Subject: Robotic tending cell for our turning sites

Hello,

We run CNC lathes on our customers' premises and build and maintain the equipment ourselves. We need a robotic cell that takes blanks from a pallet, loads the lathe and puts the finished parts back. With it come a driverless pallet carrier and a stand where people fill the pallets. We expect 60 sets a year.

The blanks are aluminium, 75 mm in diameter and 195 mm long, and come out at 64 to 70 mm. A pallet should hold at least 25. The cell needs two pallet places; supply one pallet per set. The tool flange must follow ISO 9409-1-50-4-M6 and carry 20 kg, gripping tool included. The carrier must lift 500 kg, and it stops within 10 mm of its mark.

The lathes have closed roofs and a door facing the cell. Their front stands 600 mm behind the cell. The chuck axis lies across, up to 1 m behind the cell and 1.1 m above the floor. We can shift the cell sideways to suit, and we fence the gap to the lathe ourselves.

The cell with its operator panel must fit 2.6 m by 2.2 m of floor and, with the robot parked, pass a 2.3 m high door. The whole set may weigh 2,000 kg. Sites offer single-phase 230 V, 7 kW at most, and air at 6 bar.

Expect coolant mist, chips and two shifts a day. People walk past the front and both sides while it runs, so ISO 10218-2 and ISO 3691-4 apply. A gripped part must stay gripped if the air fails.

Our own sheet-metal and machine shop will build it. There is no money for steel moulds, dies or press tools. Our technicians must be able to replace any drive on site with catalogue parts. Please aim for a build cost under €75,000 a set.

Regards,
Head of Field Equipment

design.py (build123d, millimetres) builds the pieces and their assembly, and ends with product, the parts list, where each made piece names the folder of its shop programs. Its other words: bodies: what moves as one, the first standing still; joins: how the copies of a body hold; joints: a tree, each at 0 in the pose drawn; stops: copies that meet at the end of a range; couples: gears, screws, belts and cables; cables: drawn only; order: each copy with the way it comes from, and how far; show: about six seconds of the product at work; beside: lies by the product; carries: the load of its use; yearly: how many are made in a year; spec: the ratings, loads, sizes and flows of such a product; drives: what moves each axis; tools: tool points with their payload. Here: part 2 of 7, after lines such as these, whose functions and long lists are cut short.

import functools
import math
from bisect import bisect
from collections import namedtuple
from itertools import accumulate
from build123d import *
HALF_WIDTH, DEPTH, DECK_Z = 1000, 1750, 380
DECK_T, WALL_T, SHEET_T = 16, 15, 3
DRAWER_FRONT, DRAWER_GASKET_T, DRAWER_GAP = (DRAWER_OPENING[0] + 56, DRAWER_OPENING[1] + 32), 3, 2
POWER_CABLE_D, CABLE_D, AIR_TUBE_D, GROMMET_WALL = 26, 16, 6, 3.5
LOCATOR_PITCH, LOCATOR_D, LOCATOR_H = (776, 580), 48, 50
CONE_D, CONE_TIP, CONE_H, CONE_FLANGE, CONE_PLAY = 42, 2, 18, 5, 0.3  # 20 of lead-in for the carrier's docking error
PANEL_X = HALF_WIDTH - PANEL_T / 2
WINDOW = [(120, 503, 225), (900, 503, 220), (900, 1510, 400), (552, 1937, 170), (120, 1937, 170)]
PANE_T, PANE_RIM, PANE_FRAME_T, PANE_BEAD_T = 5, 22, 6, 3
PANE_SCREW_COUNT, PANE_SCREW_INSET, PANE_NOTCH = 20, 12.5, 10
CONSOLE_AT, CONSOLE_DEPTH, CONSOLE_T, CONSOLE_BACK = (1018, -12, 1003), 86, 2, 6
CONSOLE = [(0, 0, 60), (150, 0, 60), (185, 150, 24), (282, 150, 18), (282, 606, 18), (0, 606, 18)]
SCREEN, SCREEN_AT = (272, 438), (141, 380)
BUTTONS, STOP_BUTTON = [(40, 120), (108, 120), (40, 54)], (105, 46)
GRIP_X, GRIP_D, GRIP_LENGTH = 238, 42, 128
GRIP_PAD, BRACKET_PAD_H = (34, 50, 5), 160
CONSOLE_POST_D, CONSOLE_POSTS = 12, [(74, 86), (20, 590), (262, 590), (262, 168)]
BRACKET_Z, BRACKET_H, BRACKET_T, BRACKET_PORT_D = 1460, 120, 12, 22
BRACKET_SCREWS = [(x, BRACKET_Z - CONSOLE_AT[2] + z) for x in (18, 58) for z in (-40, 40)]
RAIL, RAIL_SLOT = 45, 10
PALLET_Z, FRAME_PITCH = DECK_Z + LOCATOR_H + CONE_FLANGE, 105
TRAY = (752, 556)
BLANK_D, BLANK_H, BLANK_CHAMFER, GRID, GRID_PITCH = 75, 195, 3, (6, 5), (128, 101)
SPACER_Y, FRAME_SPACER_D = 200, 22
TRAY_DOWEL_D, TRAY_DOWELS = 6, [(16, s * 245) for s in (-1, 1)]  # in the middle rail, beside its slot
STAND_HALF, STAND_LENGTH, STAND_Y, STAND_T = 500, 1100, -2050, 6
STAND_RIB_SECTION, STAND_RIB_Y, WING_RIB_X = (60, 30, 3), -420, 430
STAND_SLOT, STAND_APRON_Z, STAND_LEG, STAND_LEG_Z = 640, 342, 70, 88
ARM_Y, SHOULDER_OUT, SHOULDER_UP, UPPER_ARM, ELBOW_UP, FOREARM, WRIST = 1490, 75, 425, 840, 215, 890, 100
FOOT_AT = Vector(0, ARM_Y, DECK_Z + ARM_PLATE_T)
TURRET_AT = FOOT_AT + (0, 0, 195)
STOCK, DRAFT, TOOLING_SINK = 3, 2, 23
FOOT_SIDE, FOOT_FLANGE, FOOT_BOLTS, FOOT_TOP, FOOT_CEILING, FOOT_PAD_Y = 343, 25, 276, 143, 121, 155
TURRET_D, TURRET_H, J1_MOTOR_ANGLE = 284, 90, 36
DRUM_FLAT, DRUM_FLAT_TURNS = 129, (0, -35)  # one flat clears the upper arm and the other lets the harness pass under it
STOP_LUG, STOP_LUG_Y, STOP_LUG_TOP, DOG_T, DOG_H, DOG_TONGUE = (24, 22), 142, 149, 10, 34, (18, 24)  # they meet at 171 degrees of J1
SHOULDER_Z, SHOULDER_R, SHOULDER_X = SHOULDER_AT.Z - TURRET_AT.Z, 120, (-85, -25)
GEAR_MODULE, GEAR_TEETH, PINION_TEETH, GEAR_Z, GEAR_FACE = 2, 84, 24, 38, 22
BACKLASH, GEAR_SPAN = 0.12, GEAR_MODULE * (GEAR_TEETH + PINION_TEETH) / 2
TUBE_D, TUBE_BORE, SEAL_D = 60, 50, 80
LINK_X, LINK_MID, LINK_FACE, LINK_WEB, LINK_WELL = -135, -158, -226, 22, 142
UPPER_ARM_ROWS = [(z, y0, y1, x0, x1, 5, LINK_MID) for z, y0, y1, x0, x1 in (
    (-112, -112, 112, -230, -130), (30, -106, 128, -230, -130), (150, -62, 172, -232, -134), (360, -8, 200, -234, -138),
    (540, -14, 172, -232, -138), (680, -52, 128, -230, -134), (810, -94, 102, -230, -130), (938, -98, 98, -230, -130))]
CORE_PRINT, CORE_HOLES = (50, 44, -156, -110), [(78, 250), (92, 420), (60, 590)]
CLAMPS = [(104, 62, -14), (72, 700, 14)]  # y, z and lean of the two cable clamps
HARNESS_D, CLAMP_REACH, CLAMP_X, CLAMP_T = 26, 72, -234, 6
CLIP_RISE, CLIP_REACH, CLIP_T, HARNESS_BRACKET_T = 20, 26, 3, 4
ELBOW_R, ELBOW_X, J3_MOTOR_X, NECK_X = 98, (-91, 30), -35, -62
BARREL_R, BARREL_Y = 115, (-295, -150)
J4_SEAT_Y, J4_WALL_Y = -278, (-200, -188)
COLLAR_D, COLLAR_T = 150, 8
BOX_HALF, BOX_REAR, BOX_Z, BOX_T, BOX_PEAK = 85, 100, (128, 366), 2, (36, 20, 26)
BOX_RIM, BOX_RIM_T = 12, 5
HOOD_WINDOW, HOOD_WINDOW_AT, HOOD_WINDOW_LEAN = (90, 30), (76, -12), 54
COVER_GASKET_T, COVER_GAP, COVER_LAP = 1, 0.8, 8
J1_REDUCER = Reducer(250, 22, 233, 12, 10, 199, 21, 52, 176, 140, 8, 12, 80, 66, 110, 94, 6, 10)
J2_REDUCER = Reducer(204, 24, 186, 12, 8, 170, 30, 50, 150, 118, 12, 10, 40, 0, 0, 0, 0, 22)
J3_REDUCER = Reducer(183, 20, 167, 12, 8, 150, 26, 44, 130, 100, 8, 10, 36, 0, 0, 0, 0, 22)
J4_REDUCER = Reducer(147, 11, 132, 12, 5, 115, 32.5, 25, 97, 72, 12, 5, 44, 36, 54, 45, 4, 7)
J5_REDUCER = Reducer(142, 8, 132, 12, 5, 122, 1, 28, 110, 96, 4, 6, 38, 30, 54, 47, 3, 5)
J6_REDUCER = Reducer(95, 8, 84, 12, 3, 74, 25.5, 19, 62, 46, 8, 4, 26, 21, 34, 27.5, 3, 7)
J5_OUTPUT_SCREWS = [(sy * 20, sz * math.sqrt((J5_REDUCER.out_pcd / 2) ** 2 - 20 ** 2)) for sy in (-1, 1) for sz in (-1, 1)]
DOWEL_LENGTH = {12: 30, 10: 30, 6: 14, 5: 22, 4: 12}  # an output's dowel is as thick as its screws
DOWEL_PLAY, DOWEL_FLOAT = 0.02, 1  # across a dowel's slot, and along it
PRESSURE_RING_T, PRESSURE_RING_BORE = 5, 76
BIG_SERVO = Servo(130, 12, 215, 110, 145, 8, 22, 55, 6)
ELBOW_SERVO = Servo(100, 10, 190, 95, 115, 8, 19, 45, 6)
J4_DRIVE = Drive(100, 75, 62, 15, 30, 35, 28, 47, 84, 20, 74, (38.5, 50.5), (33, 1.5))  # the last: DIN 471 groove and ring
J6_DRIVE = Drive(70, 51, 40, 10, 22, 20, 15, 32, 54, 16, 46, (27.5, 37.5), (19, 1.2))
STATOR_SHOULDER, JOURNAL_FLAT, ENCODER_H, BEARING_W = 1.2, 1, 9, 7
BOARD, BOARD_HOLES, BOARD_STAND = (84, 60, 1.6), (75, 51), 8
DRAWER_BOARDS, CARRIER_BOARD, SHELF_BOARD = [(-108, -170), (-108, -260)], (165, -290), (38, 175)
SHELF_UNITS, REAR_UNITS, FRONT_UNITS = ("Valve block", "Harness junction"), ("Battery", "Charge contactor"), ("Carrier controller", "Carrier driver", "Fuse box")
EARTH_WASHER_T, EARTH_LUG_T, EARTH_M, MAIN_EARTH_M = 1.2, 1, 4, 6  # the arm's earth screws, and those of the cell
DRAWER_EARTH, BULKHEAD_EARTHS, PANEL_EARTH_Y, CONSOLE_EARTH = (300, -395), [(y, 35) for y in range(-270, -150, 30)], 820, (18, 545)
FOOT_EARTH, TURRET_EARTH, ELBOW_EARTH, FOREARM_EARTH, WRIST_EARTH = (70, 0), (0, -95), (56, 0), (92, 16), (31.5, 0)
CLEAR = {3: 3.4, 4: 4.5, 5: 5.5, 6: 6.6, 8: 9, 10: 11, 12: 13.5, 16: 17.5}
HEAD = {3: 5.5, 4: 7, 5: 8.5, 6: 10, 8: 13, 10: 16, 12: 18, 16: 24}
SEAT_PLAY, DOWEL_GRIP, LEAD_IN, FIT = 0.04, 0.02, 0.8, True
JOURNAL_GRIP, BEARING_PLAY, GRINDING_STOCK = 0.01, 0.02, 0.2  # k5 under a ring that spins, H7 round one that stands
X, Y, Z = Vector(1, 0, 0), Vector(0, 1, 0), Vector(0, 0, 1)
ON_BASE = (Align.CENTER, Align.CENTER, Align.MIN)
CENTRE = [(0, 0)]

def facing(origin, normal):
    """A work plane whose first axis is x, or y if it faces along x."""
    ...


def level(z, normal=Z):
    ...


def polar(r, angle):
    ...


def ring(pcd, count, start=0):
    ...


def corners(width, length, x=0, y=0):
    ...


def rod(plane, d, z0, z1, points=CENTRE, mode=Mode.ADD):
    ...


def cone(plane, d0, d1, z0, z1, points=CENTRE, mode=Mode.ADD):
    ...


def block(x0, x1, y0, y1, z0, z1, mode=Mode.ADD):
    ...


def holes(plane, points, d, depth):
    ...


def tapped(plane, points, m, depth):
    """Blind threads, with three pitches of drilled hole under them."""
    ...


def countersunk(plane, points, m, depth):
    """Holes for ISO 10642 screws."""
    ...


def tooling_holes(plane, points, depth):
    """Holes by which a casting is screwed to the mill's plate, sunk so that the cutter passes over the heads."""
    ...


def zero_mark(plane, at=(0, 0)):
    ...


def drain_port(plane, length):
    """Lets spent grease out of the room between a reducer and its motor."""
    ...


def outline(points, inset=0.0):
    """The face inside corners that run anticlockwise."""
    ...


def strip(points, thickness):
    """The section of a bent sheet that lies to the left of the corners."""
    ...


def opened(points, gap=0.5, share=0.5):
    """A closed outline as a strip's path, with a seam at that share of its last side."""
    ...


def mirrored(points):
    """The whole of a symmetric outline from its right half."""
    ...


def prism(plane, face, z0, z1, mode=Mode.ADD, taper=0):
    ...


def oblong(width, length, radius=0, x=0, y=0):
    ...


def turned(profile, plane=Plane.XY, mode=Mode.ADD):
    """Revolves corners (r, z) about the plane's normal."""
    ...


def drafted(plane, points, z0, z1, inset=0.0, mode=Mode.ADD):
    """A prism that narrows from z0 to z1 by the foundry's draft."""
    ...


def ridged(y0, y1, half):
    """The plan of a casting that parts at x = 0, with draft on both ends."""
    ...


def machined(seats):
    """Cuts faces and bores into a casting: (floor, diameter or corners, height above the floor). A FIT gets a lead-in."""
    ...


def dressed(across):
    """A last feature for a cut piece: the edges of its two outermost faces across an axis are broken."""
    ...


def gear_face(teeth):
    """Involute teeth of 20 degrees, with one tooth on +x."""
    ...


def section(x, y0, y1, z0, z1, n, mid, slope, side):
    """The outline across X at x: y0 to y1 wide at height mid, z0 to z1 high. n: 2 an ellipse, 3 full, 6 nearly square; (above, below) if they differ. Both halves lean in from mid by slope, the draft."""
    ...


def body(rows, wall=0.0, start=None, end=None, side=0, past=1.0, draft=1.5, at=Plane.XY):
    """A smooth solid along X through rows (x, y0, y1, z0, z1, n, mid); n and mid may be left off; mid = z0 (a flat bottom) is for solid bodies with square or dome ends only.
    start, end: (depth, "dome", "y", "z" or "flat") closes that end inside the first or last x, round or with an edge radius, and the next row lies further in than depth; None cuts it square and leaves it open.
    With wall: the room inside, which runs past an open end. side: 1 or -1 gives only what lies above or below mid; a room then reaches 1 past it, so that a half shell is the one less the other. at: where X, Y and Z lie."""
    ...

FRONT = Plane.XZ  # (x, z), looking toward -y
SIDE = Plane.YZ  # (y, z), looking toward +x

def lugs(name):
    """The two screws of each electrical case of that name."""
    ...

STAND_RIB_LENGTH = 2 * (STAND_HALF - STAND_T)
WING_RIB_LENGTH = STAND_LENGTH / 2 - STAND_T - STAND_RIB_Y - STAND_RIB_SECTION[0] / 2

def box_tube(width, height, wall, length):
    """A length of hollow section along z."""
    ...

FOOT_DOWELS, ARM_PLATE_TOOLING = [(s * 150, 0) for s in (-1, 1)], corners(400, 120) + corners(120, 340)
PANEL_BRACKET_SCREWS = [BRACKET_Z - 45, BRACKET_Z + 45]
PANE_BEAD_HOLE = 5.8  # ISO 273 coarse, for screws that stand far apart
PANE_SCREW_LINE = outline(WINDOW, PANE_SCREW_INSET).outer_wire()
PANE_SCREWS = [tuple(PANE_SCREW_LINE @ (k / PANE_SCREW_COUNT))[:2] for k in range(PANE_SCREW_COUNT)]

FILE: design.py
def pane_ring(thickness, play, hole):
    with BuildPart() as frame:
        prism(SIDE, outline(WINDOW, SHEET_T + play), -thickness / 2, thickness / 2)
        prism(SIDE, outline(WINDOW, PANE_RIM), -thickness, thickness, Mode.SUBTRACT)
        holes(SIDE.offset(thickness), PANE_SCREWS, hole, 2 * thickness)
    return frame.part


@dressed(Axis.X)
def make_pane_frame():
    """Welded into the liner outside the pane, so that a blow from the arm's side presses the pane onto it."""
    return pane_ring(PANE_FRAME_T, 0.2, 5)


@dressed(Axis.X)
def make_pane_bead():
    """Clamps the pane all round from the arm's side."""
    return pane_ring(PANE_BEAD_T, 0.8, PANE_BEAD_HOLE)


def make_pane():
    """Open notches pass the screws, so that it can bulge and swell without tearing."""
    notch = outline(oblong(3 * PANE_NOTCH, PANE_NOTCH, PANE_NOTCH / 2, PANE_NOTCH, 0))
    with BuildPart() as pane:
        prism(SIDE, outline(WINDOW, SHEET_T + 2), -PANE_T / 2, PANE_T / 2)
        for k, at in enumerate(PANE_SCREWS):
            along = PANE_SCREW_LINE % (k / PANE_SCREW_COUNT)
            prism(SIDE, Plane(origin=at, x_dir=along.cross(Z), z_dir=Z) * notch, -PANE_T, PANE_T, Mode.SUBTRACT)
    return pane.part


# ================================================================ console: its back lies on y = 0
CONSOLE_FACE = FRONT.offset(CONSOLE_DEPTH + CONSOLE_T)
VESA = corners(100, 100, *SCREEN_AT)  # VESA 100
CONSOLE_CABLE_Y, CONSOLE_CABLE_Z, CONSOLE_CABLE_D, GRIP_Y = -36, BRACKET_Z - CONSOLE_AT[2], 22, 60


@dressed(Axis.Y)
def make_console_back():
    with BuildPart() as back:
        prism(FRONT, outline(CONSOLE), 0, CONSOLE_BACK)
        holes(FRONT.offset(CONSOLE_BACK), CONSOLE_POSTS, CLEAR[5], CONSOLE_BACK)
        holes(FRONT.offset(CONSOLE_BACK), VESA, CLEAR[4], CONSOLE_BACK)
        holes(FRONT.offset(CONSOLE_BACK), BRACKET_SCREWS, 6, CONSOLE_BACK)
        holes(FRONT.offset(CONSOLE_BACK), [CONSOLE_EARTH], MAIN_EARTH_M, CONSOLE_BACK)
    return back.part


def make_console_rim():
    with BuildPart() as rim:
        prism(FRONT, strip(opened(CONSOLE), CONSOLE_T), CONSOLE_BACK, CONSOLE_DEPTH)
        holes(level(CONSOLE[2][1], -Z), [(GRIP_X, GRIP_Y)], CLEAR[8], CONSOLE_T)
        holes(SIDE.offset(CONSOLE_T), [(CONSOLE_CABLE_Y, CONSOLE_CABLE_Z)], CONSOLE_CABLE_D, CONSOLE_T)
    return rim.part


@dressed(Axis.Y)
def make_console_front():
    with BuildPart() as front:
        prism(CONSOLE_FACE, outline(CONSOLE), -CONSOLE_T, 0)
        prism(CONSOLE_FACE, outline(oblong(SCREEN[0] - 50, SCREEN[1] - 50, 5, *SCREEN_AT)), -CONSOLE_T, 0, Mode.SUBTRACT)
        holes(CONSOLE_FACE, BUTTONS + [STOP_BUTTON], 22.3, CONSOLE_T)  # IEC 60947-5-1 panel holes
    return front.part


def post(d, length, m, depth, both=True):
    """A round post, tapped at its top or at both ends."""
    with BuildPart() as bar:
        turned([(0, 0), (d / 2 - 0.5, 0), (d / 2, 0.5), (d / 2, length - 0.5), (d / 2 - 0.5, length), (0, length)])
        tapped(level(length), CENTRE, m, depth)
        if both:
            tapped(level(0, -Z), CENTRE, m, depth)
    return bar.part


def make_console_post():
    return post(CONSOLE_POST_D, CONSOLE_DEPTH - CONSOLE_BACK, 5, 12, False)


def make_console_bracket():
    """Its origin lies on the middle of the panel's front edge."""
    shift = CONSOLE_AT[0] - PANEL_X
    face = FRONT.offset(BRACKET_T)
    upper = [(120, 52, 8), (52, 52, 6), (46, 30, 6), (26, 30, 6), (20, BRACKET_H / 2, 14), (-22, BRACKET_H / 2, 14)]
    with BuildPart() as bracket:
        prism(FRONT, outline(upper + [(x, -z, r) for x, z, r in reversed(upper)]), 0, BRACKET_T)
        holes(face, [(0, z - BRACKET_Z) for z in PANEL_BRACKET_SCREWS], CLEAR[8], BRACKET_T)
        holes(face, [(x + shift, z - CONSOLE_CABLE_Z) for x, z in BRACKET_SCREWS], CLEAR[6], BRACKET_T)
        holes(face, CENTRE, BRACKET_PORT_D, BRACKET_T)
    return bracket.part


def make_grip_pad():
    """Welded into the rim; spreads a pull on the grip."""
    with BuildPart() as pad:
        Box(*GRIP_PAD, align=ON_BASE)
        holes(level(GRIP_PAD[2]), CENTRE, CLEAR[8], GRIP_PAD[2])
    return pad.part


def make_console_grip():
    r = GRIP_D / 2
    with BuildPart() as grip:
        turned([(0, -GRIP_LENGTH), (r - 4, -GRIP_LENGTH), (r, 4 - GRIP_LENGTH), (r, -4), (r - 4, 0), (0, 0)])
        tapped(Plane.XY, CENTRE, 8, 22)
    return grip.part


# ================================================================ pallet
LONG_RAIL, SHORT_RAIL = LOCATOR_PITCH[0] + RAIL, LOCATOR_PITCH[1] - RAIL
CROSS_RAIL_X = (-LOCATOR_PITCH[0] / 2, 0, LOCATOR_PITCH[0] / 2)
T_SLOT = [(RAIL_SLOT / 2, 0), (RAIL_SLOT / 2, 5), (10, 5), (10, 9), (5, 14)]  # half of a 10 mm slot, as (across, depth)
RAIL_SECTION = [polar(math.hypot(u, RAIL / 2 - v), quarter + math.degrees(math.atan2(u, RAIL / 2 - v))) for quarter in (0, 90, 180, 270)
                for u, v in [(2 - RAIL / 2, 0), *[(-u, v) for u, v in T_SLOT], *reversed(T_SLOT), (RAIL / 2 - 2, 0)]]
RAIL_CORE, RAIL_THREAD = 6.8, 28
POCKETS = [((i - (GRID[0] - 1) / 2) * GRID_PITCH[0], (j - (GRID[1] - 1) / 2) * GRID_PITCH[1]) for i in range(GRID[0]) for j in range(GRID[1])]


def rail(length):
    with BuildPart() as bar:
        prism(Plane.XY, outline(RAIL_SECTION), -length / 2, length / 2)
        holes(level(length / 2), CENTRE, RAIL_CORE, length)
    return bar.part


def make_long_rail():
    with BuildPart() as bar:
        add(rail(LONG_RAIL))
        holes(facing((0, RAIL / 2, 0), Y), [(0, u) for u in CROSS_RAIL_X], CLEAR[8], RAIL)
    return bar.part


def make_short_rail():
    with BuildPart() as bar:
        add(rail(SHORT_RAIL))
        for end in (-1, 1):
            holes(level(end * SHORT_RAIL / 2, Z * end), CENTRE, 8, RAIL_THREAD)
        holes(facing((0, RAIL / 2, 0), Y), [(0, s * SPACER_Y) for s in (-1, 1)], CLEAR[8], RAIL)
        holes(facing((0, RAIL / 2, 0), Y), TRAY_DOWELS, TRAY_DOWEL_D - DOWEL_GRIP, 10)
    return bar.part


def make_pallet_tray(grid=False):
    """Two dowels of its frame place it, by a hole and a slot."""
    fit = TRAY_DOWEL_D + 0.2
    with BuildPart() as tray:
        prism(Plane.XY, outline(oblong(*TRAY, 8)), 0, SHEET_T)
        holes(level(SHEET_T), TRAY_DOWELS[:1], fit, SHEET_T)
        prism(Plane.XY, outline(oblong(fit, 10, fit / 2, *TRAY_DOWELS[1])), 0, SHEET_T, Mode.SUBTRACT)
        if grid:
            holes(level(SHEET_T), POCKETS, BLANK_D + 1, SHEET_T)
    return tray.part


@dressed(Axis.Z)
def make_grid_inlay():
    return make_pallet_tray(True)


def make_frame_spacer():
    return post(FRAME_SPACER_D, FRAME_PITCH - RAIL, 8, 20)


def make_tray_clamp():
    """Its heel stands on the rail and its toe on the tray."""
    with BuildPart() as clamp:
        block(-28, 28, -22, 12, 0, 9)
        block(-28, 28, -22, -10, 0, SHEET_T, Mode.SUBTRACT)
        holes(level(9), CENTRE, CLEAR[6], 9)
    return clamp.part


CONE_SPANNER = ring(32, 2)


def cone_blank():
    with BuildPart() as pin:
        turned([(0, -CONE_H), (CONE_TIP / 2, -CONE_H), (CONE_D / 2, 0), (LOCATOR_D / 2, 0), (LOCATOR_D / 2, CONE_FLANGE), (0, CONE_FLANGE)])
    return pin.part


def make_pallet_cone():
    """The nut of a slot bolt, drawn tight with a face spanner."""
    with BuildPart() as pin:
        add(cone_blank())
        tapped(level(CONE_FLANGE), CENTRE, 8, 12)
        holes(level(CONE_FLANGE), CONE_SPANNER, 4, CONE_FLANGE + CONE_H)
    return pin.part


def make_blank():
    with BuildPart() as blank:
        Cylinder(BLANK_D / 2, BLANK_H, align=ON_BASE)
        chamfer(blank.edges().sort_by(Axis.Z)[-1], BLANK_CHAMFER)
    return blank.part


# ================================================================ loading stand, about the centre of its locators
STAND_UNDER = DECK_Z - STAND_T


@dressed(Axis.Z)
def make_stand_top():
    half, r = STAND_LENGTH / 2, STAND_SLOT / 2
    with BuildPart() as top:
        prism(Plane.XY, outline(mirrored([(STAND_HALF, -half, 5), (STAND_HALF, half, 5), (r, half, 5), (r, -r, r)])), 0, STAND_T)
        holes(level(STAND_T), corners(*LOCATOR_PITCH), CLEAR[10], STAND_T)
    return top.part


def stand_arch(half):
    return mirrored([(half - STAND_LEG, STAND_APRON_Z, 130), (half - STAND_LEG, STAND_LEG_Z, 22), (half, STAND_LEG_Z), (half, STAND_UNDER)])


@dressed(Axis.X)
def make_stand_side():
    with BuildPart() as side:
        prism(SIDE, outline(stand_arch(STAND_LENGTH / 2)), -STAND_T / 2, STAND_T / 2)
    return side.part


@dressed(Axis.Y)
def make_stand_end():
    with BuildPart() as end:
        prism(FRONT, outline([(math.copysign(min(abs(p[0]), STAND_HALF - STAND_T), p[0]), *p[1:]) for p in stand_arch(STAND_HALF)]), -STAND_T / 2, STAND_T / 2)
    return end.part


def make_stand_leg():
    inner, outer = STAND_HALF - STAND_LEG, STAND_HALF - STAND_T
    with BuildPart() as leg:
        prism(FRONT, outline([(STAND_SLOT / 2, STAND_UNDER), (STAND_SLOT / 2, STAND_APRON_Z, 5), (inner, STAND_APRON_Z, 100), (inner, STAND_LEG_Z, 22), (outer, STAND_LEG_Z), (outer, STAND_UNDER)]), -STAND_T / 2, STAND_T / 2)
    return leg.part


def make_stand_rib():
    return box_tube(*STAND_RIB_SECTION, STAND_RIB_LENGTH)


def make_wing_rib():
    return box_tube(*STAND_RIB_SECTION, WING_RIB_LENGTH)


# ================================================================ arm: foot, about the middle of its sole
def case_screws(reducer):
    return ring(reducer.pcd, reducer.screws, 180 / reducer.screws)


def output_screws(reducer):
    return J5_OUTPUT_SCREWS if reducer is J5_REDUCER else ring(reducer.out_pcd, reducer.out_screws, 180 / reducer.out_screws)


def output_dowel(reducer):
    return [(-reducer.out_pcd / 2, 0)]


def dowel_hole(plane, reducer, depth, fit=DOWEL_PLAY):
    """Clocks a link on its reducer's output."""
    holes(plane, output_dowel(reducer), reducer.out_m + fit, depth)


def dowel_slot(face, reducer):
    """As floor, corners and depth. It points at the joint's axis: the pilot alone centres the link, and the dowel only clocks it."""
    width, depth = reducer.out_m + DOWEL_PLAY, DOWEL_LENGTH[reducer.out_m] - 1.5 * reducer.out_m + 2
    return face.offset(-depth), oblong(width + DOWEL_FLOAT, width, width / 2, *output_dowel(reducer)[0]), depth


def input_screws(reducer):
    return ring(reducer.in_pcd, 6)


def servo_screws(servo):
    return ring(servo.pcd, 4, 45)


FOOT_PAD_FACE = facing((0, FOOT_PAD_Y, 80), Y)
CONNECTOR_SCREWS, CONNECTOR_T = corners(160, 84), 6
Connector = namedtuple("Connector", "at length")  # housings of size 24 B and 16 B, EN 175301-801
POWER_SOCKET, SIGNAL_SOCKET, AIR_SOCKET = Connector((0, 24), 120), Connector((-14, -24), 93), (55, -24)
SOCKET_W, SOCKET_H, PLUG_H = 43, 27, 56
TUBE_SCREWS, FOOT_TOOLING = ring(82, 3, 30), corners(304, 150)
FOOT_SEATS = [
    (level(0, -Z), oblong(FOOT_SIDE + 30, FOOT_SIDE + 30, 30), STOCK + 1),
    (level(FOOT_CEILING, -Z), 168, STOCK + 1),
    (level(FOOT_TOP + 3), 250, STOCK + 1),
    (level(FOOT_TOP), J1_REDUCER.out_d + SEAT_PLAY, 3, FIT),
    (level(FOOT_CEILING - 1), TUBE_D + SEAT_PLAY, FOOT_TOP - FOOT_CEILING + 1, FIT),
    *[(facing((x, y, FOOT_FLANGE - 2), Z), 34, 3) for x, y in corners(FOOT_BOLTS, FOOT_BOLTS)],
    (FOOT_PAD_FACE, oblong(220, 146, 12, 0, -21), 8),
    (FOOT_PAD_FACE.offset(-70), oblong(124, 78, 12), 70)]
FOOT_SLOTS = [dowel_slot(level(FOOT_TOP), J1_REDUCER)]
SOLE_FIT, SOLE_FIT_DEPTH = 12 + DOWEL_PLAY, 14  # the first dowel locates the foot; the second, in a slot that points at the first, only clocks it
SOLE_SLOTS = [(level(SOLE_FIT_DEPTH, -Z), oblong(SOLE_FIT + DOWEL_FLOAT, SOLE_FIT, SOLE_FIT / 2, *FOOT_DOWELS[1]), SOLE_FIT_DEPTH)]


def foot_room():
    with BuildPart() as room:
        turned([(0, -STOCK), (120, -STOCK), (94, FOOT_CEILING - STOCK, 8), (0, FOOT_CEILING - STOCK)])
    return room.part


@functools.cache
def foot_casting():
    with BuildPart() as foot:
        drafted(Plane.XY, oblong(FOOT_SIDE, FOOT_SIDE, 32), -STOCK, FOOT_FLANGE)
        turned([(0, 10), (142, 10), (142, FOOT_FLANGE - 1), (134, FOOT_FLANGE + 8), (110, FOOT_TOP + 3 + STOCK), (0, FOOT_TOP + 3 + STOCK)])
        drafted(Plane.XY, oblong(198, 80, 6, 0, FOOT_PAD_Y - 33), 10, 136)
        drafted(Plane.XY, oblong(*STOP_LUG, 3, 0, STOP_LUG_Y), 130, STOP_LUG_TOP)
        add(foot_room(), mode=Mode.SUBTRACT)
    return foot.part


def make_foot():
    with BuildPart() as foot:
        add(foot_casting())
        machined(FOOT_SEATS)
        holes(level(FOOT_FLANGE), corners(FOOT_BOLTS, FOOT_BOLTS), CLEAR[16], FOOT_FLANGE)
        holes(level(0, -Z), FOOT_DOWELS[:1], SOLE_FIT, SOLE_FIT_DEPTH)
        tooling_holes(level(0, -Z), FOOT_TOOLING, FOOT_FLANGE)
        holes(level(FOOT_TOP), output_screws(J1_REDUCER), CLEAR[12], FOOT_TOP - FOOT_CEILING)
        machined(FOOT_SLOTS + SOLE_SLOTS)
        zero_mark(level(STOP_LUG_TOP), (0, STOP_LUG_Y))
        tapped(level(FOOT_CEILING, -Z), TUBE_SCREWS, 5, 12)
        tapped(level(FOOT_CEILING, -Z), [FOOT_EARTH], 4, 7)
        tapped(FOOT_PAD_FACE, CONNECTOR_SCREWS, 6, 14)
    return foot.part


def socket_screws(connector):
    return corners(connector.length + 10, 32, *connector.at)


def make_connector_plate():
    top = level(CONNECTOR_T)
    with BuildPart() as plate:
        prism(Plane.XY, outline(oblong(178, 102, 8)), 0, CONNECTOR_T)
        holes(top, CONNECTOR_SCREWS, CLEAR[6], CONNECTOR_T)
        for connector in (POWER_SOCKET, SIGNAL_SOCKET):
            prism(Plane.XY, outline(oblong(connector.length - 8, 35, 3, *connector.at)), 0, CONNECTOR_T, Mode.SUBTRACT)
            holes(top, socket_screws(connector), 4, CONNECTOR_T)
        holes(top, [AIR_SOCKET], 10, CONNECTOR_T)
    return plate.part


DOG_SCREWS = [p for p in case_screws(J1_REDUCER) if p[1] > 110]


def make_stop_dog():
    """Hangs under two screws of J1's case; its tongue meets the lug of the foot just past each end of the range."""
    with BuildPart() as dog:
        prism(Plane.XY, outline(mirrored([(44, 100, 4), (44, 126, 4), (14, 150, 4)])), 0, DOG_T)
        prism(Plane.XY, outline(oblong(*DOG_TONGUE, 3, 0, STOP_LUG_Y - 5)), DOG_T, DOG_H)
        holes(level(DOG_T), DOG_SCREWS, CLEAR[10], DOG_T)
    return dog.part


def make_cable_tube():
    top, r, bore = TURRET_AT.Z + TURRET_H - FOOT_AT.Z - FOOT_CEILING, TUBE_D / 2, TUBE_BORE / 2
    with BuildPart() as tube:
        turned([(bore + 2, -6), (48, -6), (48, 0), (r, 0), (r, top - 3), (r - 1, top), (bore + 2, top), (bore, top - 2), (bore, -4)])
        holes(level(-6, -Z), TUBE_SCREWS, CLEAR[5], 6)
    return tube.part


# ================================================================ turret, about J1 at its underside
J1_MOTOR_FACE = Plane(origin=(*polar(GEAR_SPAN, J1_MOTOR_ANGLE), TURRET_H), x_dir=(*polar(1, J1_MOTOR_ANGLE), 0), z_dir=Z)
J2_CASE_FACE = facing((SHOULDER_X[0], -SHOULDER_OUT, SHOULDER_Z), -X)
J2_MOTOR_FACE = facing((SHOULDER_X[1], -SHOULDER_OUT, SHOULDER_Z), X)
TURRET_TOP, GREASE_PLUGS = level(TURRET_H + 1.5), [(40, -62), (-19, 72)]
TURRET_HOOD_SCREWS = [polar(103, a) for a in (70, 135, 200)]
J2_DRAIN, J2_DRAIN_LENGTH = facing((-42, -SHOULDER_OUT, SHOULDER_Z + SHOULDER_R), Z), SHOULDER_R - BIG_SERVO.pilot / 2 + 1
HARNESS_BRACKET_X, HARNESS_BRACKET_Y, HARNESS_BRACKET_SCREWS = -72, (76, 250), [(-50, 86), (-50, 110)]
HARNESS_BRACKET_STEP, HARNESS_BRACKET_TOE = 170, (-116, 2)  # the bracket is set in, clear of the upper arm's sweep
BRACKET_CLIP = facing((HARNESS_BRACKET_X, 210, 62), -X).rotated((-35, 0, 0))
DRUM_CLIP = Plane(origin=(-DRUM_FLAT, -5, -STOCK), x_dir=Z, z_dir=-X).rotated((0, DRAFT, 0))  # under J2, where the upper arm never comes
DRUM_CLIP = DRUM_CLIP.shift_origin(DRUM_CLIP.from_local_coords((9, 0)))
GEAR_ROOM = GEAR_Z + GEAR_FACE + 8
SHOULDER = [(-108, 40), (72, 40), (SHOULDER_R - SHOULDER_OUT, 130, 100), (SHOULDER_R - SHOULDER_OUT, SHOULDER_Z + SHOULDER_R, SHOULDER_R),
            (-SHOULDER_R - SHOULDER_OUT, SHOULDER_Z + SHOULDER_R, SHOULDER_R), (-SHOULDER_R - SHOULDER_OUT, 165, 120)]
J2_PILOT_SEAT = (J2_MOTOR_FACE.offset(-32), BIG_SERVO.pilot + SEAT_PLAY, 32, FIT)

TURRET_SEATS = [
    (level(0, -Z), oblong(360, 360, 30, 25, 10), STOCK + 1),
    (level(J1_REDUCER.depth + 1, -Z), J1_REDUCER.body + SEAT_PLAY, J1_REDUCER.depth + 1, FIT),
    (level(GEAR_ROOM, -Z), 180, GEAR_ROOM),
    (level(TURRET_H + STOCK + 1, -Z), TUBE_D + 2, TURRET_H),
    (level(TURRET_H - 10, -Z), SEAL_D, TURRET_H - 10 - GEAR_ROOM, FIT),
    (J1_MOTOR_FACE, oblong(BIG_SERVO.frame + 4, BIG_SERVO.frame + 4, 14), STOCK + 1),
    (J1_MOTOR_FACE.offset(-6), BIG_SERVO.pilot + SEAT_PLAY, 6, FIT),
    (J1_MOTOR_FACE.offset(-66), 58, 60),
    (J2_CASE_FACE, 2 * SHOULDER_R - 8, STOCK + 1),
    (J2_CASE_FACE.offset(-J2_REDUCER.depth - 1), J2_REDUCER.body + SEAT_PLAY, J2_REDUCER.depth + 1, FIT),
    (J2_MOTOR_FACE, 2 * SHOULDER_R - 8, STOCK + 1),
    J2_PILOT_SEAT]


@functools.cache
def turret_drum():
    r, top = TURRET_D / 2, TURRET_TOP.origin.Z
    with BuildPart() as drum:
        turned([(0, -STOCK), (r, -STOCK), (r - 4, top, 14), (0, top)])
        turned([(0, -STOCK), (92, -STOCK), (88, TURRET_H + STOCK, 8), (0, TURRET_H + STOCK)], J1_MOTOR_FACE.offset(-TURRET_H))
        flat = outline([(-r - 1, -STOCK), (-DRUM_FLAT, -STOCK), ((top + STOCK) * math.tan(math.radians(DRAFT)) - DRUM_FLAT, top), (-r - 1, top)])
        for turn in DRUM_FLAT_TURNS:
            prism(FRONT.rotated((0, 0, turn)), flat, -r, r, Mode.SUBTRACT)
    return drum.part


@functools.cache
def turret_room():
    """The cored room of the gears, and a pocket under the motor's pad."""
    with BuildPart() as room:
        turned([(0, -STOCK), (96, -STOCK), (95, 16), (87, 19), (85, GEAR_ROOM - STOCK, 6), (0, GEAR_ROOM - STOCK)])
        drafted(J1_MOTOR_FACE.offset(-TURRET_H), [(40, -52, 8), (76, -24, 20), (76, 24, 20), (40, 52, 8)], -STOCK, 62)
    return room.part


@functools.cache
def turret_casting():
    with BuildPart() as turret:
        add(turret_drum())
        prism(SIDE, outline(SHOULDER), SHOULDER_X[0] + 1, SHOULDER_X[1] - 1)
        rod(J2_CASE_FACE, 2 * SHOULDER_R - 12, SHOULDER_X[0] - SHOULDER_X[1] - STOCK, STOCK)
        turned([(0, -80), (52, -80), (52, -J2_REDUCER.depth + 2), (82, -J2_REDUCER.depth + 2), (82, 10), (0, 10)], J2_CASE_FACE, Mode.SUBTRACT)
        add(turret_room(), mode=Mode.SUBTRACT)
    return turret.part


def make_turret():
    with BuildPart() as turret:
        add(turret_casting())
        machined(TURRET_SEATS)
        tapped(level(0, -Z), case_screws(J1_REDUCER), J1_REDUCER.m, 16)
        holes(TURRET_TOP, GREASE_PLUGS, 8, TURRET_TOP.origin.Z - GEAR_ROOM + STOCK)
        tapped(TURRET_TOP, HARNESS_BRACKET_SCREWS, 6, 12)
        tapped(J1_MOTOR_FACE, servo_screws(BIG_SERVO), 8, 15)
        tapped(J2_CASE_FACE, case_screws(J2_REDUCER), J2_REDUCER.m, 19)
        tapped(J2_MOTOR_FACE, servo_screws(BIG_SERVO), 8, 15)
        tapped(J2_MOTOR_FACE, TURRET_HOOD_SCREWS, 6, 13)
        tapped(J2_MOTOR_FACE, [TURRET_EARTH], EARTH_M, 7)
        tapped(DRUM_CLIP, [(CLIP_REACH, 0)], 5, 9)
        drain_port(J2_DRAIN, J2_DRAIN_LENGTH)
    return turret.part


def make_harness_bracket():
    """Stands out behind the turret, well inside the upper arm's plane, and leads the harness down over its foot."""
    top, t, x = TURRET_TOP.offset(HARNESS_BRACKET_T), HARNESS_BRACKET_T, HARNESS_BRACKET_X
    (front, back), (toe, low) = HARNESS_BRACKET_Y, HARNESS_BRACKET_TOE
    with BuildPart() as bracket:
        prism(FRONT, strip([(-38, top.origin.Z), (x, top.origin.Z, 2 * t), (x, low, t), (toe, low)], t), -front, -back)
        block(x, x + 2 * t + 2, front, 132, low - t, top.origin.Z, Mode.SUBTRACT)  # clears the drum
        block(x, 0, HARNESS_BRACKET_STEP, back, top.origin.Z - 3 * t, top.origin.Z, Mode.SUBTRACT)  # where the harness comes over it
        block(toe, x + t, front, HARNESS_BRACKET_STEP, low - t, low + 2 * t, Mode.SUBTRACT)  # where it leaves
        holes(top, HARNESS_BRACKET_SCREWS, CLEAR[6], t)
        holes(BRACKET_CLIP, [(CLIP_REACH, 0)], 5, t)
    return bracket.part


GEAR_FOOT = J1_REDUCER.depth + J1_REDUCER.tail


def gear_blank():
    tip, bore, top = GEAR_MODULE * (GEAR_TEETH + 2) / 2, J1_REDUCER.bore / 2, GEAR_Z + GEAR_FACE
    with BuildPart() as blank:
        turned([(bore, GEAR_FOOT), (J1_REDUCER.in_d / 2 + 0.02, GEAR_FOOT), (J1_REDUCER.in_d / 2 + 0.02, GEAR_FOOT - 3), (62, GEAR_FOOT - 3), (62, GEAR_Z), (tip, GEAR_Z),
                (tip, top), (70, top), (66, top - 10), (bore, top - 10)])
    return blank.part


def make_centre_gear():
    with BuildPart() as gear:
        add(gear_blank())
        prism(Plane.XY, gear_face(GEAR_TEETH), 0, GEAR_ROOM, Mode.INTERSECT)
        holes(level(GEAR_ROOM), input_screws(J1_REDUCER), CLEAR[6], GEAR_ROOM)
    return gear.part


PINION_H, PINION_KEYWAY = 28, BIG_SERVO.shaft / 2 + 2.8


def pinion_blank():
    tip, bore = GEAR_MODULE * (PINION_TEETH + 2) / 2, BIG_SERVO.shaft / 2 + 0.01
    with BuildPart() as blank:
        turned([(bore, 1.2), (bore + 1.2, 0), (tip, 0), (tip, PINION_H), (18, PINION_H), (18, BIG_SERVO.reach - 7), (bore + 0.5, BIG_SERVO.reach - 7), (bore, BIG_SERVO.reach - 7.5)])
    return blank.part


def make_pinion():
    with BuildPart() as pinion:
        add(pinion_blank())
        prism(Plane.XY, gear_face(PINION_TEETH), 0, BIG_SERVO.reach, Mode.INTERSECT)
        block(0, PINION_KEYWAY, -BIG_SERVO.key / 2, BIG_SERVO.key / 2, 0, BIG_SERVO.reach, Mode.SUBTRACT)  # DIN 6885 keyway
    return pinion.part


def screw_wells(plane, points, m, height, within):
    """Tubes from a cover's outside down to its seat, so that a straight driver reaches short screws."""
    with BuildPart(mode=Mode.PRIVATE) as tubes:
        rod(plane, HEAD[m] + 7, 0, height, points)
        add(within, mode=Mode.INTERSECT)
    add(tubes.part)
    rod(plane, HEAD[m] + 2, 5, height, points, Mode.SUBTRACT)
    rod(plane, CLEAR[m], 0, 5, points, Mode.SUBTRACT)


HOOD_LENGTH, HOOD_ROUND, HOOD_WALL, HOOD_DRAFT, HOOD_FRAME_T, HOOD_MID = 272, 108, 2.8, 3, 10, -10
HOOD_SLANT = [(-15, -140), (90, -140), (-15, -10)]  # the corner that is cut off its front flank, as (x, z)


def hood_row(x, inset=0.0):  # straight, drafted flanks
    """Across J2, at x from the motor's face: front, rear, underside, top, fullness, widest line."""
    lean = min(x, HOOD_LENGTH - HOOD_ROUND) * math.tan(math.radians(HOOD_DRAFT)) + inset
    return x, lean - 140, 253 - lean, lean - 230, 164 - lean, 3.4, HOOD_MID


def hood_form(wall=0.0):
    return body([hood_row(x) for x in (-24, 50, 120, HOOD_LENGTH)], wall, end=(HOOD_ROUND, "flat"), past=0, draft=0)


def hood_seats(x=HOOD_FRAME_T / 2):
    """Where the hood is screwed to its frame: in front, behind and on top."""
    _, front, back, _, top, _, _ = hood_row(x)
    sine, cosine = polar(1, HOOD_DRAFT)[::-1]
    return [Plane(origin=(x, y, z), z_dir=X * sine + out * cosine) for y, z, out in ((front, HOOD_MID, -Y), (back, HOOD_MID, Y), ((front + back) / 2, top, Z))]


def make_turret_hood():
    """About J2 on the motor's face; covers the motors of J1 and J2, and is open underneath."""
    with BuildPart() as hood:
        add(hood_form())
        add(hood_form(HOOD_WALL), mode=Mode.SUBTRACT)
        block(-6, HOOD_LENGTH + 1, -150, 270, -130, 180, Mode.INTERSECT)
        prism(FRONT, outline(HOOD_SLANT), 0, 150, Mode.SUBTRACT)
        for seat in hood_seats():
            holes(seat.offset(1), CENTRE, CLEAR[4], HOOD_WALL + 2)
    return hood.part


def hood_frame_blank():
    """An arch in the hood's mouth; the harness leaves under it."""
    with BuildPart() as frame:
        extrude(Face(section(0, *hood_row(HOOD_FRAME_T, HOOD_WALL + 0.05)[1:], 0, 0)), HOOD_FRAME_T, X)
        prism(SIDE, outline([(-150, -240), (260, -240), (260, -30), (215, -30), (215, 80, 50), (0, 80), (0, -60), (-150, -60)]), 0, HOOD_FRAME_T, Mode.SUBTRACT)
        rod(SIDE, 180, 0, HOOD_FRAME_T, mode=Mode.SUBTRACT)
    return frame.part


def make_hood_frame():
    with BuildPart() as frame:
        add(hood_frame_blank())
        holes(SIDE.offset(HOOD_FRAME_T), TURRET_HOOD_SCREWS, CLEAR[6], HOOD_FRAME_T)
        for seat in hood_seats():
            tapped(seat.offset(-HOOD_WALL), CENTRE, 4, 11)
    return frame.part


# ================================================================ upper arm, about J2
ALONG_LINK = Plane(origin=(0, 0, 0), x_dir=Z, z_dir=X)
LINK_ENDS = [(0, J2_REDUCER), (UPPER_ARM, J3_REDUCER)]
LINK_TOOLING = [(s * 24, 0) for s in (-1, 1)]
CAP_SCREWS, CAP_T = ring(LINK_WELL + 14, 4), 5
CLAMP_FACES = [Plane(origin=(CLAMP_X, y, z), x_dir=(0, *polar(1, lean)), z_dir=-X) for y, z, lean in CLAMPS]
CLAMP_SCREWS, PINCH_SCREW = [(0, -11), (0, 11)], (CLAMP_REACH - 24, 0)
UPPER_ARM_SEATS = [
    *[seat for z, reducer in LINK_ENDS for seat in (
        (facing((LINK_X + 3, 0, z), X), reducer.od + 30, 8),
        (facing((LINK_X, 0, z), X), reducer.out_d + SEAT_PLAY, 3, FIT),
        (facing((LINK_FACE, 0, z), -X), LINK_WELL + 36, 13),
        (facing((LINK_X - LINK_WEB, 0, z), -X), LINK_WELL - 6, STOCK + 1))],
    *[(face, 46, 4) for face in CLAMP_FACES]]
UPPER_ARM_SLOTS = [dowel_slot(facing((LINK_X, 0, z), X), reducer) for z, reducer in LINK_ENDS]
LINK_LOBES = [[(84, 32), (108, 32), (126, 140), (30, 140), (30, 92)], [(-82, 44), (-26, 88), (-26, 134), (-50, 134)],
              [(16, 700), (96, 700), (90, 780), (74, 794), (16, 750)]]  # the core reaches round the wells


def link_rows(rows):
    return [(z, -y1, -y0, *rest) for z, y0, y1, *rest in rows]


@functools.cache
def upper_arm_room():
    rows = [(z, y0, y1, x0, x1, 4, LINK_MID) for z, y0, y1, x0, x1 in (
        (105, -66, 120, -218, -146), (170, -42, 164, -221, -146), (360, 4, 188, -223, -149), (540, -2, 160, -221, -149), (660, -32, 110, -218, -146), (738, -58, 70, -218, -146))]
    with BuildPart() as room:
        add(body(link_rows(rows), start=(16, "flat"), end=(16, "flat"), at=ALONG_LINK))
        for lobe in LINK_LOBES:
            prism(SIDE, outline([(y, z, 8) for y, z in lobe]), -208, -152)
        turned([(81, -205, 6), (100, -205, 6), (100, -154, 6), (81, -154, 6)], SIDE)
    return room.part


@functools.cache
def upper_arm_outside():
    with BuildPart() as link:
        add(body(link_rows(UPPER_ARM_ROWS), start=(112, "z"), end=(98, "z"), at=ALONG_LINK))
        for z, reducer in LINK_ENDS:
            cone(facing((LINK_MID, 0, z), X), 184, 172, 0, LINK_X + 3 + STOCK - LINK_MID)
            cone(facing((LINK_MID, 0, z), -X), 180, 170, 0, LINK_MID - LINK_FACE + STOCK + 2)
            cone(facing((LINK_X - LINK_WEB - STOCK, 0, z), -X), LINK_WELL - 5, LINK_WELL + 1, 0, 80, mode=Mode.SUBTRACT)
        for face in CLAMP_FACES:
            cone(face, 52, 42, -40, 2)
    return link.part


@functools.cache
def upper_arm_casting():
    with BuildPart() as link:
        add(upper_arm_outside())
        add(upper_arm_room(), mode=Mode.SUBTRACT)
        cone(SIDE, *CORE_PRINT, CORE_HOLES, Mode.SUBTRACT)
    return link.part


def make_upper_arm():
    with BuildPart() as link:
        add(upper_arm_casting())
        machined(UPPER_ARM_SEATS + UPPER_ARM_SLOTS)
        for z, reducer in LINK_ENDS:
            holes(facing((LINK_X, 0, z), X), output_screws(reducer), CLEAR[10], LINK_WEB + STOCK + 1)
            zero_mark(facing((LINK_X + 3, 0, z), X), (0, -reducer.out_d / 2 - 7))
            for web in (facing((LINK_X, 0, z), X), facing((LINK_X - LINK_WEB, 0, z), -X)):
                tooling_holes(web, LINK_TOOLING, LINK_WEB)
            holes(facing((LINK_X, 0, z), X), LINK_TOOLING, 8, LINK_WEB)  # tapped last and plugged; either is the reducer's grease inlet
            tapped(facing((LINK_FACE, 0, z), -X), CAP_SCREWS, 5, 11)
        for face in CLAMP_FACES:
            tapped(face, CLAMP_SCREWS, 5, 9)
    return link.part


def make_shoulder_ring(reducer=J2_REDUCER):
    """Spreads the full preload of the output screws, class 12.9, over the aluminium."""
    with BuildPart() as washer:
        rod(Plane.XY, reducer.out_pcd + 17, 0, PRESSURE_RING_T)
        holes(level(PRESSURE_RING_T), CENTRE, PRESSURE_RING_BORE, PRESSURE_RING_T)
        holes(level(PRESSURE_RING_T), output_screws(reducer), CLEAR[10], PRESSURE_RING_T)
    return washer.part


def make_elbow_ring():
    return make_shoulder_ring(J3_REDUCER)


def make_link_cap():
    with BuildPart() as cap:
        rod(Plane.XY, LINK_WELL + 28, 0, CAP_T)
        countersunk(level(CAP_T), CAP_SCREWS, 5, CAP_T)
    return cap.part


def make_cable_clamp():
    """One of two like halves, which close on z = 0 and squeeze the harness's sleeve."""
    way = facing((CLAMP_REACH, 0, 0), Y)
    with BuildPart() as clamp:
        rod(way, HARNESS_D + 2 * CLAMP_T, -19, 19)
        split(bisect_by=Plane.XY)
        prism(Plane.XY, outline(oblong(CLAMP_REACH + 12, 38, 6, CLAMP_REACH / 2 - 6, 0)), 0, CLAMP_T)
        rod(way, HARNESS_D - 0.4, -19, 19, mode=Mode.SUBTRACT)
        holes(level(CLAMP_T), CLAMP_SCREWS, CLEAR[5], CLAMP_T)
        holes(level(CLAMP_T), [PINCH_SCREW], CLEAR[4], CLAMP_T)
    return clamp.part


# ================================================================ elbow, about J3
J3_CASE_FACE, J3_MOTOR_FACE, ELBOW_HOOD_FACE = facing((ELBOW_X[0], 0, 0), -X), facing((J3_MOTOR_X, 0, 0), X), facing((ELBOW_X[1], 0, 0), X)
J4_AXIS = facing((0, 0, ELBOW_UP), Y)
J4_CASE_FACE = facing((0, J4_SEAT_Y, ELBOW_UP), -Y)
BARREL_BACK = J4_AXIS.offset(BARREL_Y[1])
BARREL_SCREWS, ELBOW_HOOD_SCREWS = corners(*polar(2 * BARREL_R - 15, 30)), ring(2 * ELBOW_R - 20, 3, 0)
BARREL_FLOOR, BARREL_FLAT, BARREL_VENTS = -238, 95, [(s * 78, 0) for s in (-1, 1)]
NECK_SLOPE = 40
NECK_FOOT = ELBOW_R * math.tan(math.radians(NECK_SLOPE / 2))
NECK = [(ELBOW_R, ELBOW_R, ELBOW_R), (BARREL_Y[1] + 1, ELBOW_R, 6), (BARREL_Y[1] + 1, 190, 6), (-256, 190, 6), (-256, (256 - NECK_FOOT) * math.tan(math.radians(NECK_SLOPE)) - ELBOW_R, 50),
        (-NECK_FOOT, -ELBOW_R, ELBOW_R), (ELBOW_R, -ELBOW_R, ELBOW_R)]
NECK_OUT, NECK_UP = (Vector(0, *polar(1, angle - NECK_SLOPE)) for angle in (270, 180))
NECK_CLIP = Plane(origin=NECK_OUT * ELBOW_R + NECK_UP * 205, x_dir=-NECK_UP, z_dir=NECK_OUT.rotate(Axis((0, 0, 0), NECK_UP), -DRAFT))
NECK_CLIP = Plane(NECK_CLIP.location * Pos(0, -16) * Rot(0, 0, -20))
J4_LEAD_R = 45.2
J3_DRAIN, J3_DRAIN_LENGTH = facing((-52, ELBOW_R - 1.5, 0), Y), ELBOW_R - ELBOW_SERVO.pilot / 2


def brake_screws(drive):
    return ring(drive.brake_pcd, 3)


def stator_seat(drive, reducer):
    """How far behind the reducer's flange the stator stands on its shoulder."""
    return reducer.depth + reducer.tail + (drive.drum + drive.stack) / 2


J4_STATOR_SEAT, J6_STATOR_SEAT = stator_seat(J4_DRIVE, J4_REDUCER), stator_seat(J6_DRIVE, J6_REDUCER)
J3_PILOT_SEAT = (J3_MOTOR_FACE.offset(-32), ELBOW_SERVO.pilot + SEAT_PLAY, 32, FIT)
ELBOW_SEATS = [
    (J3_CASE_FACE, 2 * ELBOW_R + 4, STOCK + 1),
    (J3_CASE_FACE.offset(-J3_REDUCER.depth - 1), J3_REDUCER.body + SEAT_PLAY, J3_REDUCER.depth + 1, FIT),
    (ELBOW_HOOD_FACE, 2 * ELBOW_R + 4, STOCK + 1),
    (J3_MOTOR_FACE, 140, STOCK + 1),
    J3_PILOT_SEAT,
    (facing((0, BARREL_Y[0], ELBOW_UP), -Y), 180, 2 * STOCK),
    (J4_CASE_FACE, J4_REDUCER.od + 3, J4_SEAT_Y - BARREL_Y[0]),
    (J4_CASE_FACE.offset(-J4_REDUCER.depth - 1), J4_REDUCER.body + SEAT_PLAY, J4_REDUCER.depth + 1, FIT),
    (J4_CASE_FACE.offset(-J4_STATOR_SEAT), J4_DRIVE.stator, J4_STATOR_SEAT - J4_REDUCER.depth - 1, FIT),
    (J4_CASE_FACE.offset(J4_SEAT_Y - J4_WALL_Y[0]), J4_DRIVE.stator - 2 * STATOR_SHOULDER, J4_WALL_Y[0] - J4_SEAT_Y - J4_STATOR_SEAT),
    (J4_CASE_FACE.offset(J4_SEAT_Y - J4_WALL_Y[0] - BEARING_W), J4_DRIVE.bearing + BEARING_PLAY, BEARING_W, FIT),
    (BARREL_BACK, oblong(280, 240, 12, 0, BARREL_FLAT - 118), 2 * STOCK),
    (J4_AXIS.offset(J4_WALL_Y[1]), 130, STOCK + 1),
    (J4_AXIS.offset(J4_WALL_Y[0]), J4_DRIVE.bearing - 4, 12)]


@functools.cache
def elbow_room():
    """The cored room of the barrel and the neck."""
    back, wall = BARREL_Y[1] + 20, J4_WALL_Y[1] + STOCK
    with BuildPart() as room:
        turned([(0, wall), (16, wall), (16, J4_WALL_Y[0] - STOCK), (46, J4_WALL_Y[0] - STOCK), (46, BARREL_Y[0] - 5.5), (0, BARREL_Y[0] - 5.5)], J4_AXIS)
        turned([(0, wall), (62, wall), (64, BARREL_FLOOR, 8), (92, BARREL_FLOOR, 8), (100, -205, 40), (100, -182, 10), (87, -170, 6), (87, back), (0, back)], J4_AXIS)
        prism(SIDE, outline([(-104, 84, 10), (-174, 84, 10), (-174, 140), (-228, 140), (-228, 84, 20), (-104, -20, 10)]), NECK_X + 14, ELBOW_X[1] - 14)
    return room.part


@functools.cache
def elbow_outside():  # the neck is a plain drafted web
    front, back = BARREL_Y[0] - STOCK, BARREL_Y[1] + STOCK
    with BuildPart() as elbow:
        turned([(0, front - 3), (80, front - 3), (BARREL_R, -232, 110), (BARREL_R, back + 3), (0, back + 3)], J4_AXIS)
        prism(Plane.XY, ridged(front + 1, back - 1, BARREL_R + 1), 0, 2 * ELBOW_UP, Mode.INTERSECT)
        drafted(SIDE, NECK, 0, NECK_X)
        drafted(SIDE, NECK, 0, ELBOW_X[1] + 1.5)
        cone(SIDE, 2 * ELBOW_R - 8, 2 * ELBOW_R - 4.4, ELBOW_X[0] - STOCK, NECK_X + 1)
        cone(J3_MOTOR_FACE, 143, 156, STOCK, 80, mode=Mode.SUBTRACT)
        cone(J3_CASE_FACE, 138, 144, STOCK - J3_REDUCER.depth - 1, STOCK + 1, mode=Mode.SUBTRACT)
    return elbow.part


@functools.cache
def elbow_casting():
    with BuildPart() as elbow:
        add(elbow_outside())
        add(elbow_room(), mode=Mode.SUBTRACT)
    return elbow.part


def make_elbow():
    with BuildPart() as elbow:
        add(elbow_casting())
        machined(ELBOW_SEATS)
        tapped(J3_CASE_FACE, case_screws(J3_REDUCER), J3_REDUCER.m, 18)
        tapped(J3_MOTOR_FACE, servo_screws(ELBOW_SERVO), 8, 17)
        tapped(ELBOW_HOOD_FACE, ELBOW_HOOD_SCREWS, 5, 13)
        tapped(J4_CASE_FACE, case_screws(J4_REDUCER), J4_REDUCER.m, 12)
        holes(J4_AXIS.offset(J4_WALL_Y[1]), brake_screws(J4_DRIVE), 3, 12)
        holes(J4_AXIS.offset(J4_WALL_Y[1]), [(0, J4_LEAD_R)], 6.6, 12)
        tapped(J4_AXIS.offset(J4_WALL_Y[1]), [ELBOW_EARTH], 4, 7)
        tapped(BARREL_BACK, BARREL_SCREWS, 6, 14)
        tapped(NECK_CLIP, [(CLIP_REACH, 0)], 5, 9)
        drain_port(J3_DRAIN, J3_DRAIN_LENGTH)
        zero_mark(facing((0, BARREL_Y[0], ELBOW_UP), -Y), (0, COLLAR_D / 2 + 4))
        holes(J4_AXIS.offset(BARREL_FLOOR), BARREL_VENTS, CLEAR[6], BARREL_FLOOR - BARREL_Y[0])
    return elbow.part


ELBOW_HOOD_ROWS = [(0, -98, 98, -98, 98, 2, 0), (40, -98, 96, -96, 96, 2.3, 0), (100, -94, 88, -86, 88, 2.8, 0), (152, -82, 76, -72, 76, 3, 0)]
ELBOW_HOOD_MOUTHS = {0: 46, 120: 98, 240: 90}


def make_elbow_hood():
    """About J3 on the elbow's face; the motor's lead leaves by its window."""
    ends = dict(end=(26, "flat"), draft=0)
    with BuildPart() as hood:
        outer = body(ELBOW_HOOD_ROWS, **ends)
        add(outer)
        add(body(ELBOW_HOOD_ROWS, 3, **ends), mode=Mode.SUBTRACT)
        screw_wells(SIDE, ELBOW_HOOD_SCREWS, 5, 160, outer)
        well = HEAD[5] + 2
        for angle, start in ELBOW_HOOD_MOUTHS.items():
            prism(SIDE.rotated((angle, 0, 0)), outline(oblong(2 * well, well, 0, ELBOW_HOOD_SCREWS[0][0] + well, 0)), start, 160, Mode.SUBTRACT)
        with BuildSketch(FRONT.offset(70)) as window:
            with Locations(HOOD_WINDOW_AT):
                SlotOverall(*HOOD_WINDOW, rotation=HOOD_WINDOW_LEAN)
        extrude(window.sketch, amount=30, mode=Mode.SUBTRACT)
    return hood.part


def journal_flats(drive):
    """Two flats from behind the bearing to the shaft's end, as corners."""
    return [oblong(8, drive.journal, 0, s * (drive.journal / 2 - JOURNAL_FLAT + 4), 0) for s in (-1, 1)]


def circlip_seat(drive):
    return -drive.wall[1] - drive.brake_h - ENCODER_H


def circlip_groove(drive):
    """Its diameter, its width and the edge toward the bearing."""
    groove, ring_t = drive.circlip
    return groove, ring_t + 0.1, circlip_seat(drive)


def bearing_seat(drive):
    """The ground length of the journal, with 2 of lead-in: its diameter and its ends."""
    return drive.journal + JOURNAL_GRIP, -drive.wall[0] - BEARING_W - 2, -drive.wall[0]


def rotor_shaft_blank(drive, reducer, stock=GRINDING_STOCK):
    """Hangs from z = 0 on the reducer's input; rotor and bearing each go on up to a shoulder."""
    drum, journal, bore = drive.rotor / 2 - 0.02, drive.journal / 2, drive.bore / 2
    end, shoulder = circlip_seat(drive) - 4, 1 - (drive.drum - drive.stack) / 2
    d, low, high = bearing_seat(drive)
    with BuildPart() as shaft:
        turned([(bore + 0.5, end), (journal - 0.5, end), (journal - 0.01, end + 0.5), (journal - 0.01, low), ((d + stock) / 2, high - BEARING_W), ((d + stock) / 2, high),
                (journal + 0.8, high), (journal + 0.8, -drive.drum), (drum - 0.5, -drive.drum), (drum, 0.5 - drive.drum), (drum, shoulder),
                (drum + 2, shoulder), (drum + 2, 2), (reducer.in_d / 2 + 0.02, 2), (reducer.in_d / 2 + 0.02, 0), (bore, 0), (bore, end + 0.5)])
    return shaft.part


def make_rotor_shaft(drive=J4_DRIVE, reducer=J4_REDUCER):
    """Its flats drive the brake's hub and the encoder's ring, which a circlip keeps against the bearing."""
    groove, width, seat = circlip_groove(drive)
    with BuildPart() as shaft:
        add(rotor_shaft_blank(drive, reducer, 0))
        turned([(groove / 2, seat - width), (drive.journal, seat - width), (drive.journal, seat), (groove / 2, seat)], mode=Mode.SUBTRACT)
        for flat in journal_flats(drive):
            prism(Plane.XY, outline(flat), seat - 4, -drive.wall[1], Mode.SUBTRACT)
        holes(Plane.XY, input_screws(reducer), CLEAR[reducer.in_m], drive.drum)
    return shaft.part


def make_wrist_rotor_shaft():
    return make_rotor_shaft(J6_DRIVE, J6_REDUCER)


# Cover, shelf, sides, back and rim are seal-welded into one tub, which closes the barrel on a gasket and is closed by its lid on another.
BARREL_COVER_T, SHELF_T, SHELF_Z, BOX_INSIDE = 5, 5, 134, BOX_HALF - BOX_T
SHELF_AT = Vector(0, BARREL_Y[1] + COVER_GAP + BARREL_COVER_T, 0)
SHELF_LENGTH = BOX_REAR - BOX_T - SHELF_AT.Y
BOX_TOP, BOX_EAVES = BOX_Z[1] - BOX_T - DRAWER_GAP, BOX_Z[1] - BOX_PEAK[2]
BOX_ROOF = [(BOX_REAR, BOX_Z[1]), (SHELF_AT.Y - BOX_PEAK[0], BOX_Z[1], 2 * BOX_T), (SHELF_AT.Y - BOX_PEAK[0] - BOX_PEAK[1], BOX_EAVES)]
BOX_MOUTH = (2 * BOX_INSIDE, SHELF_LENGTH, 0, 0, SHELF_AT.Y + SHELF_LENGTH / 2)
BOX_SCREWS = [(i * (BOX_INSIDE - BOX_RIM / 2), BOX_MOUTH[4] + j * (SHELF_LENGTH - BOX_RIM) / 2) for i in (-1, 0, 1) for j in (-1, 0, 1) if i or j]
SHELF_PORTS, SHELF_EXHAUST = {HARNESS_D: (48, 52), 12: (60, 112)}, (-55, 52)  # by the diameter of what passes


def barrel_disc(thickness):
    rod(Plane.XY, 2 * BARREL_R - 1, 0, thickness)
    block(-BARREL_R, BARREL_R, BARREL_FLAT, BARREL_R, 0, thickness, Mode.SUBTRACT)
    holes(level(thickness), BARREL_SCREWS, CLEAR[6], thickness)


def make_barrel_gasket():
    with BuildPart() as gasket:
        barrel_disc(COVER_GASKET_T)
        holes(level(COVER_GASKET_T), CENTRE, 176, COVER_GASKET_T)
    return gasket.part


def make_barrel_cover():
    """The box's front wall, about J4 with y downward; its screws lie outside the box."""
    with BuildPart() as cover:
        barrel_disc(BARREL_COVER_T)
        block(-BOX_HALF, BOX_HALF, ELBOW_UP - BOX_EAVES, BARREL_FLAT, 0, BARREL_COVER_T)
        block(-BOX_INSIDE, BOX_INSIDE, ELBOW_UP - BOX_TOP, 0, 0, BARREL_COVER_T)
        holes(level(BARREL_COVER_T), CENTRE, 110, BARREL_COVER_T)
    return cover.part


def make_valve_shelf():
    """The box's floor, from wall to wall."""
    top = level(SHELF_Z + SHELF_T)
    with BuildPart() as shelf:
        block(-BOX_INSIDE, BOX_INSIDE, 0, SHELF_LENGTH, SHELF_Z, SHELF_Z + SHELF_T)
        holes(top, [p for name in SHELF_UNITS for p in lugs(name)], 4, SHELF_T)
        holes(top, corners(*BOARD_HOLES[::-1], *SHELF_BOARD), 3, SHELF_T)
        holes(top, [SHELF_EXHAUST], 10, SHELF_T)
        for d, at in SHELF_PORTS.items():
            holes(top, [at], d + 2 * GROMMET_WALL, SHELF_T)
    return shelf.part


def make_box_side():
    (knee, *_), (tip, _) = BOX_ROOF[1:]
    with BuildPart() as side:
        prism(SIDE, outline([(BOX_REAR, BOX_Z[0]), (BOX_REAR, BOX_TOP), (knee + 1, BOX_TOP), (tip + 4, BOX_EAVES), (SHELF_AT.Y, BOX_EAVES), (SHELF_AT.Y, BOX_Z[0])]), -BOX_T / 2, BOX_T / 2)
    return side.part


def make_box_back():
    with BuildPart() as back:
        block(-BOX_INSIDE, BOX_INSIDE, BOX_REAR - BOX_T, BOX_REAR, BOX_Z[0], BOX_TOP)
    return back.part


def box_ring(beyond, z0, z1, hole):
    with BuildPart() as frame:
        prism(Plane.XY, outline(oblong(*BOX_MOUTH), -beyond), z0, z1)
        prism(Plane.XY, outline(oblong(*BOX_MOUTH), BOX_RIM), z0, z1, Mode.SUBTRACT)
        holes(level(z1), BOX_SCREWS, hole, z1 - z0)
    return frame.part


def make_box_rim():
    return box_ring(0, BOX_TOP - BOX_RIM_T, BOX_TOP, 4)
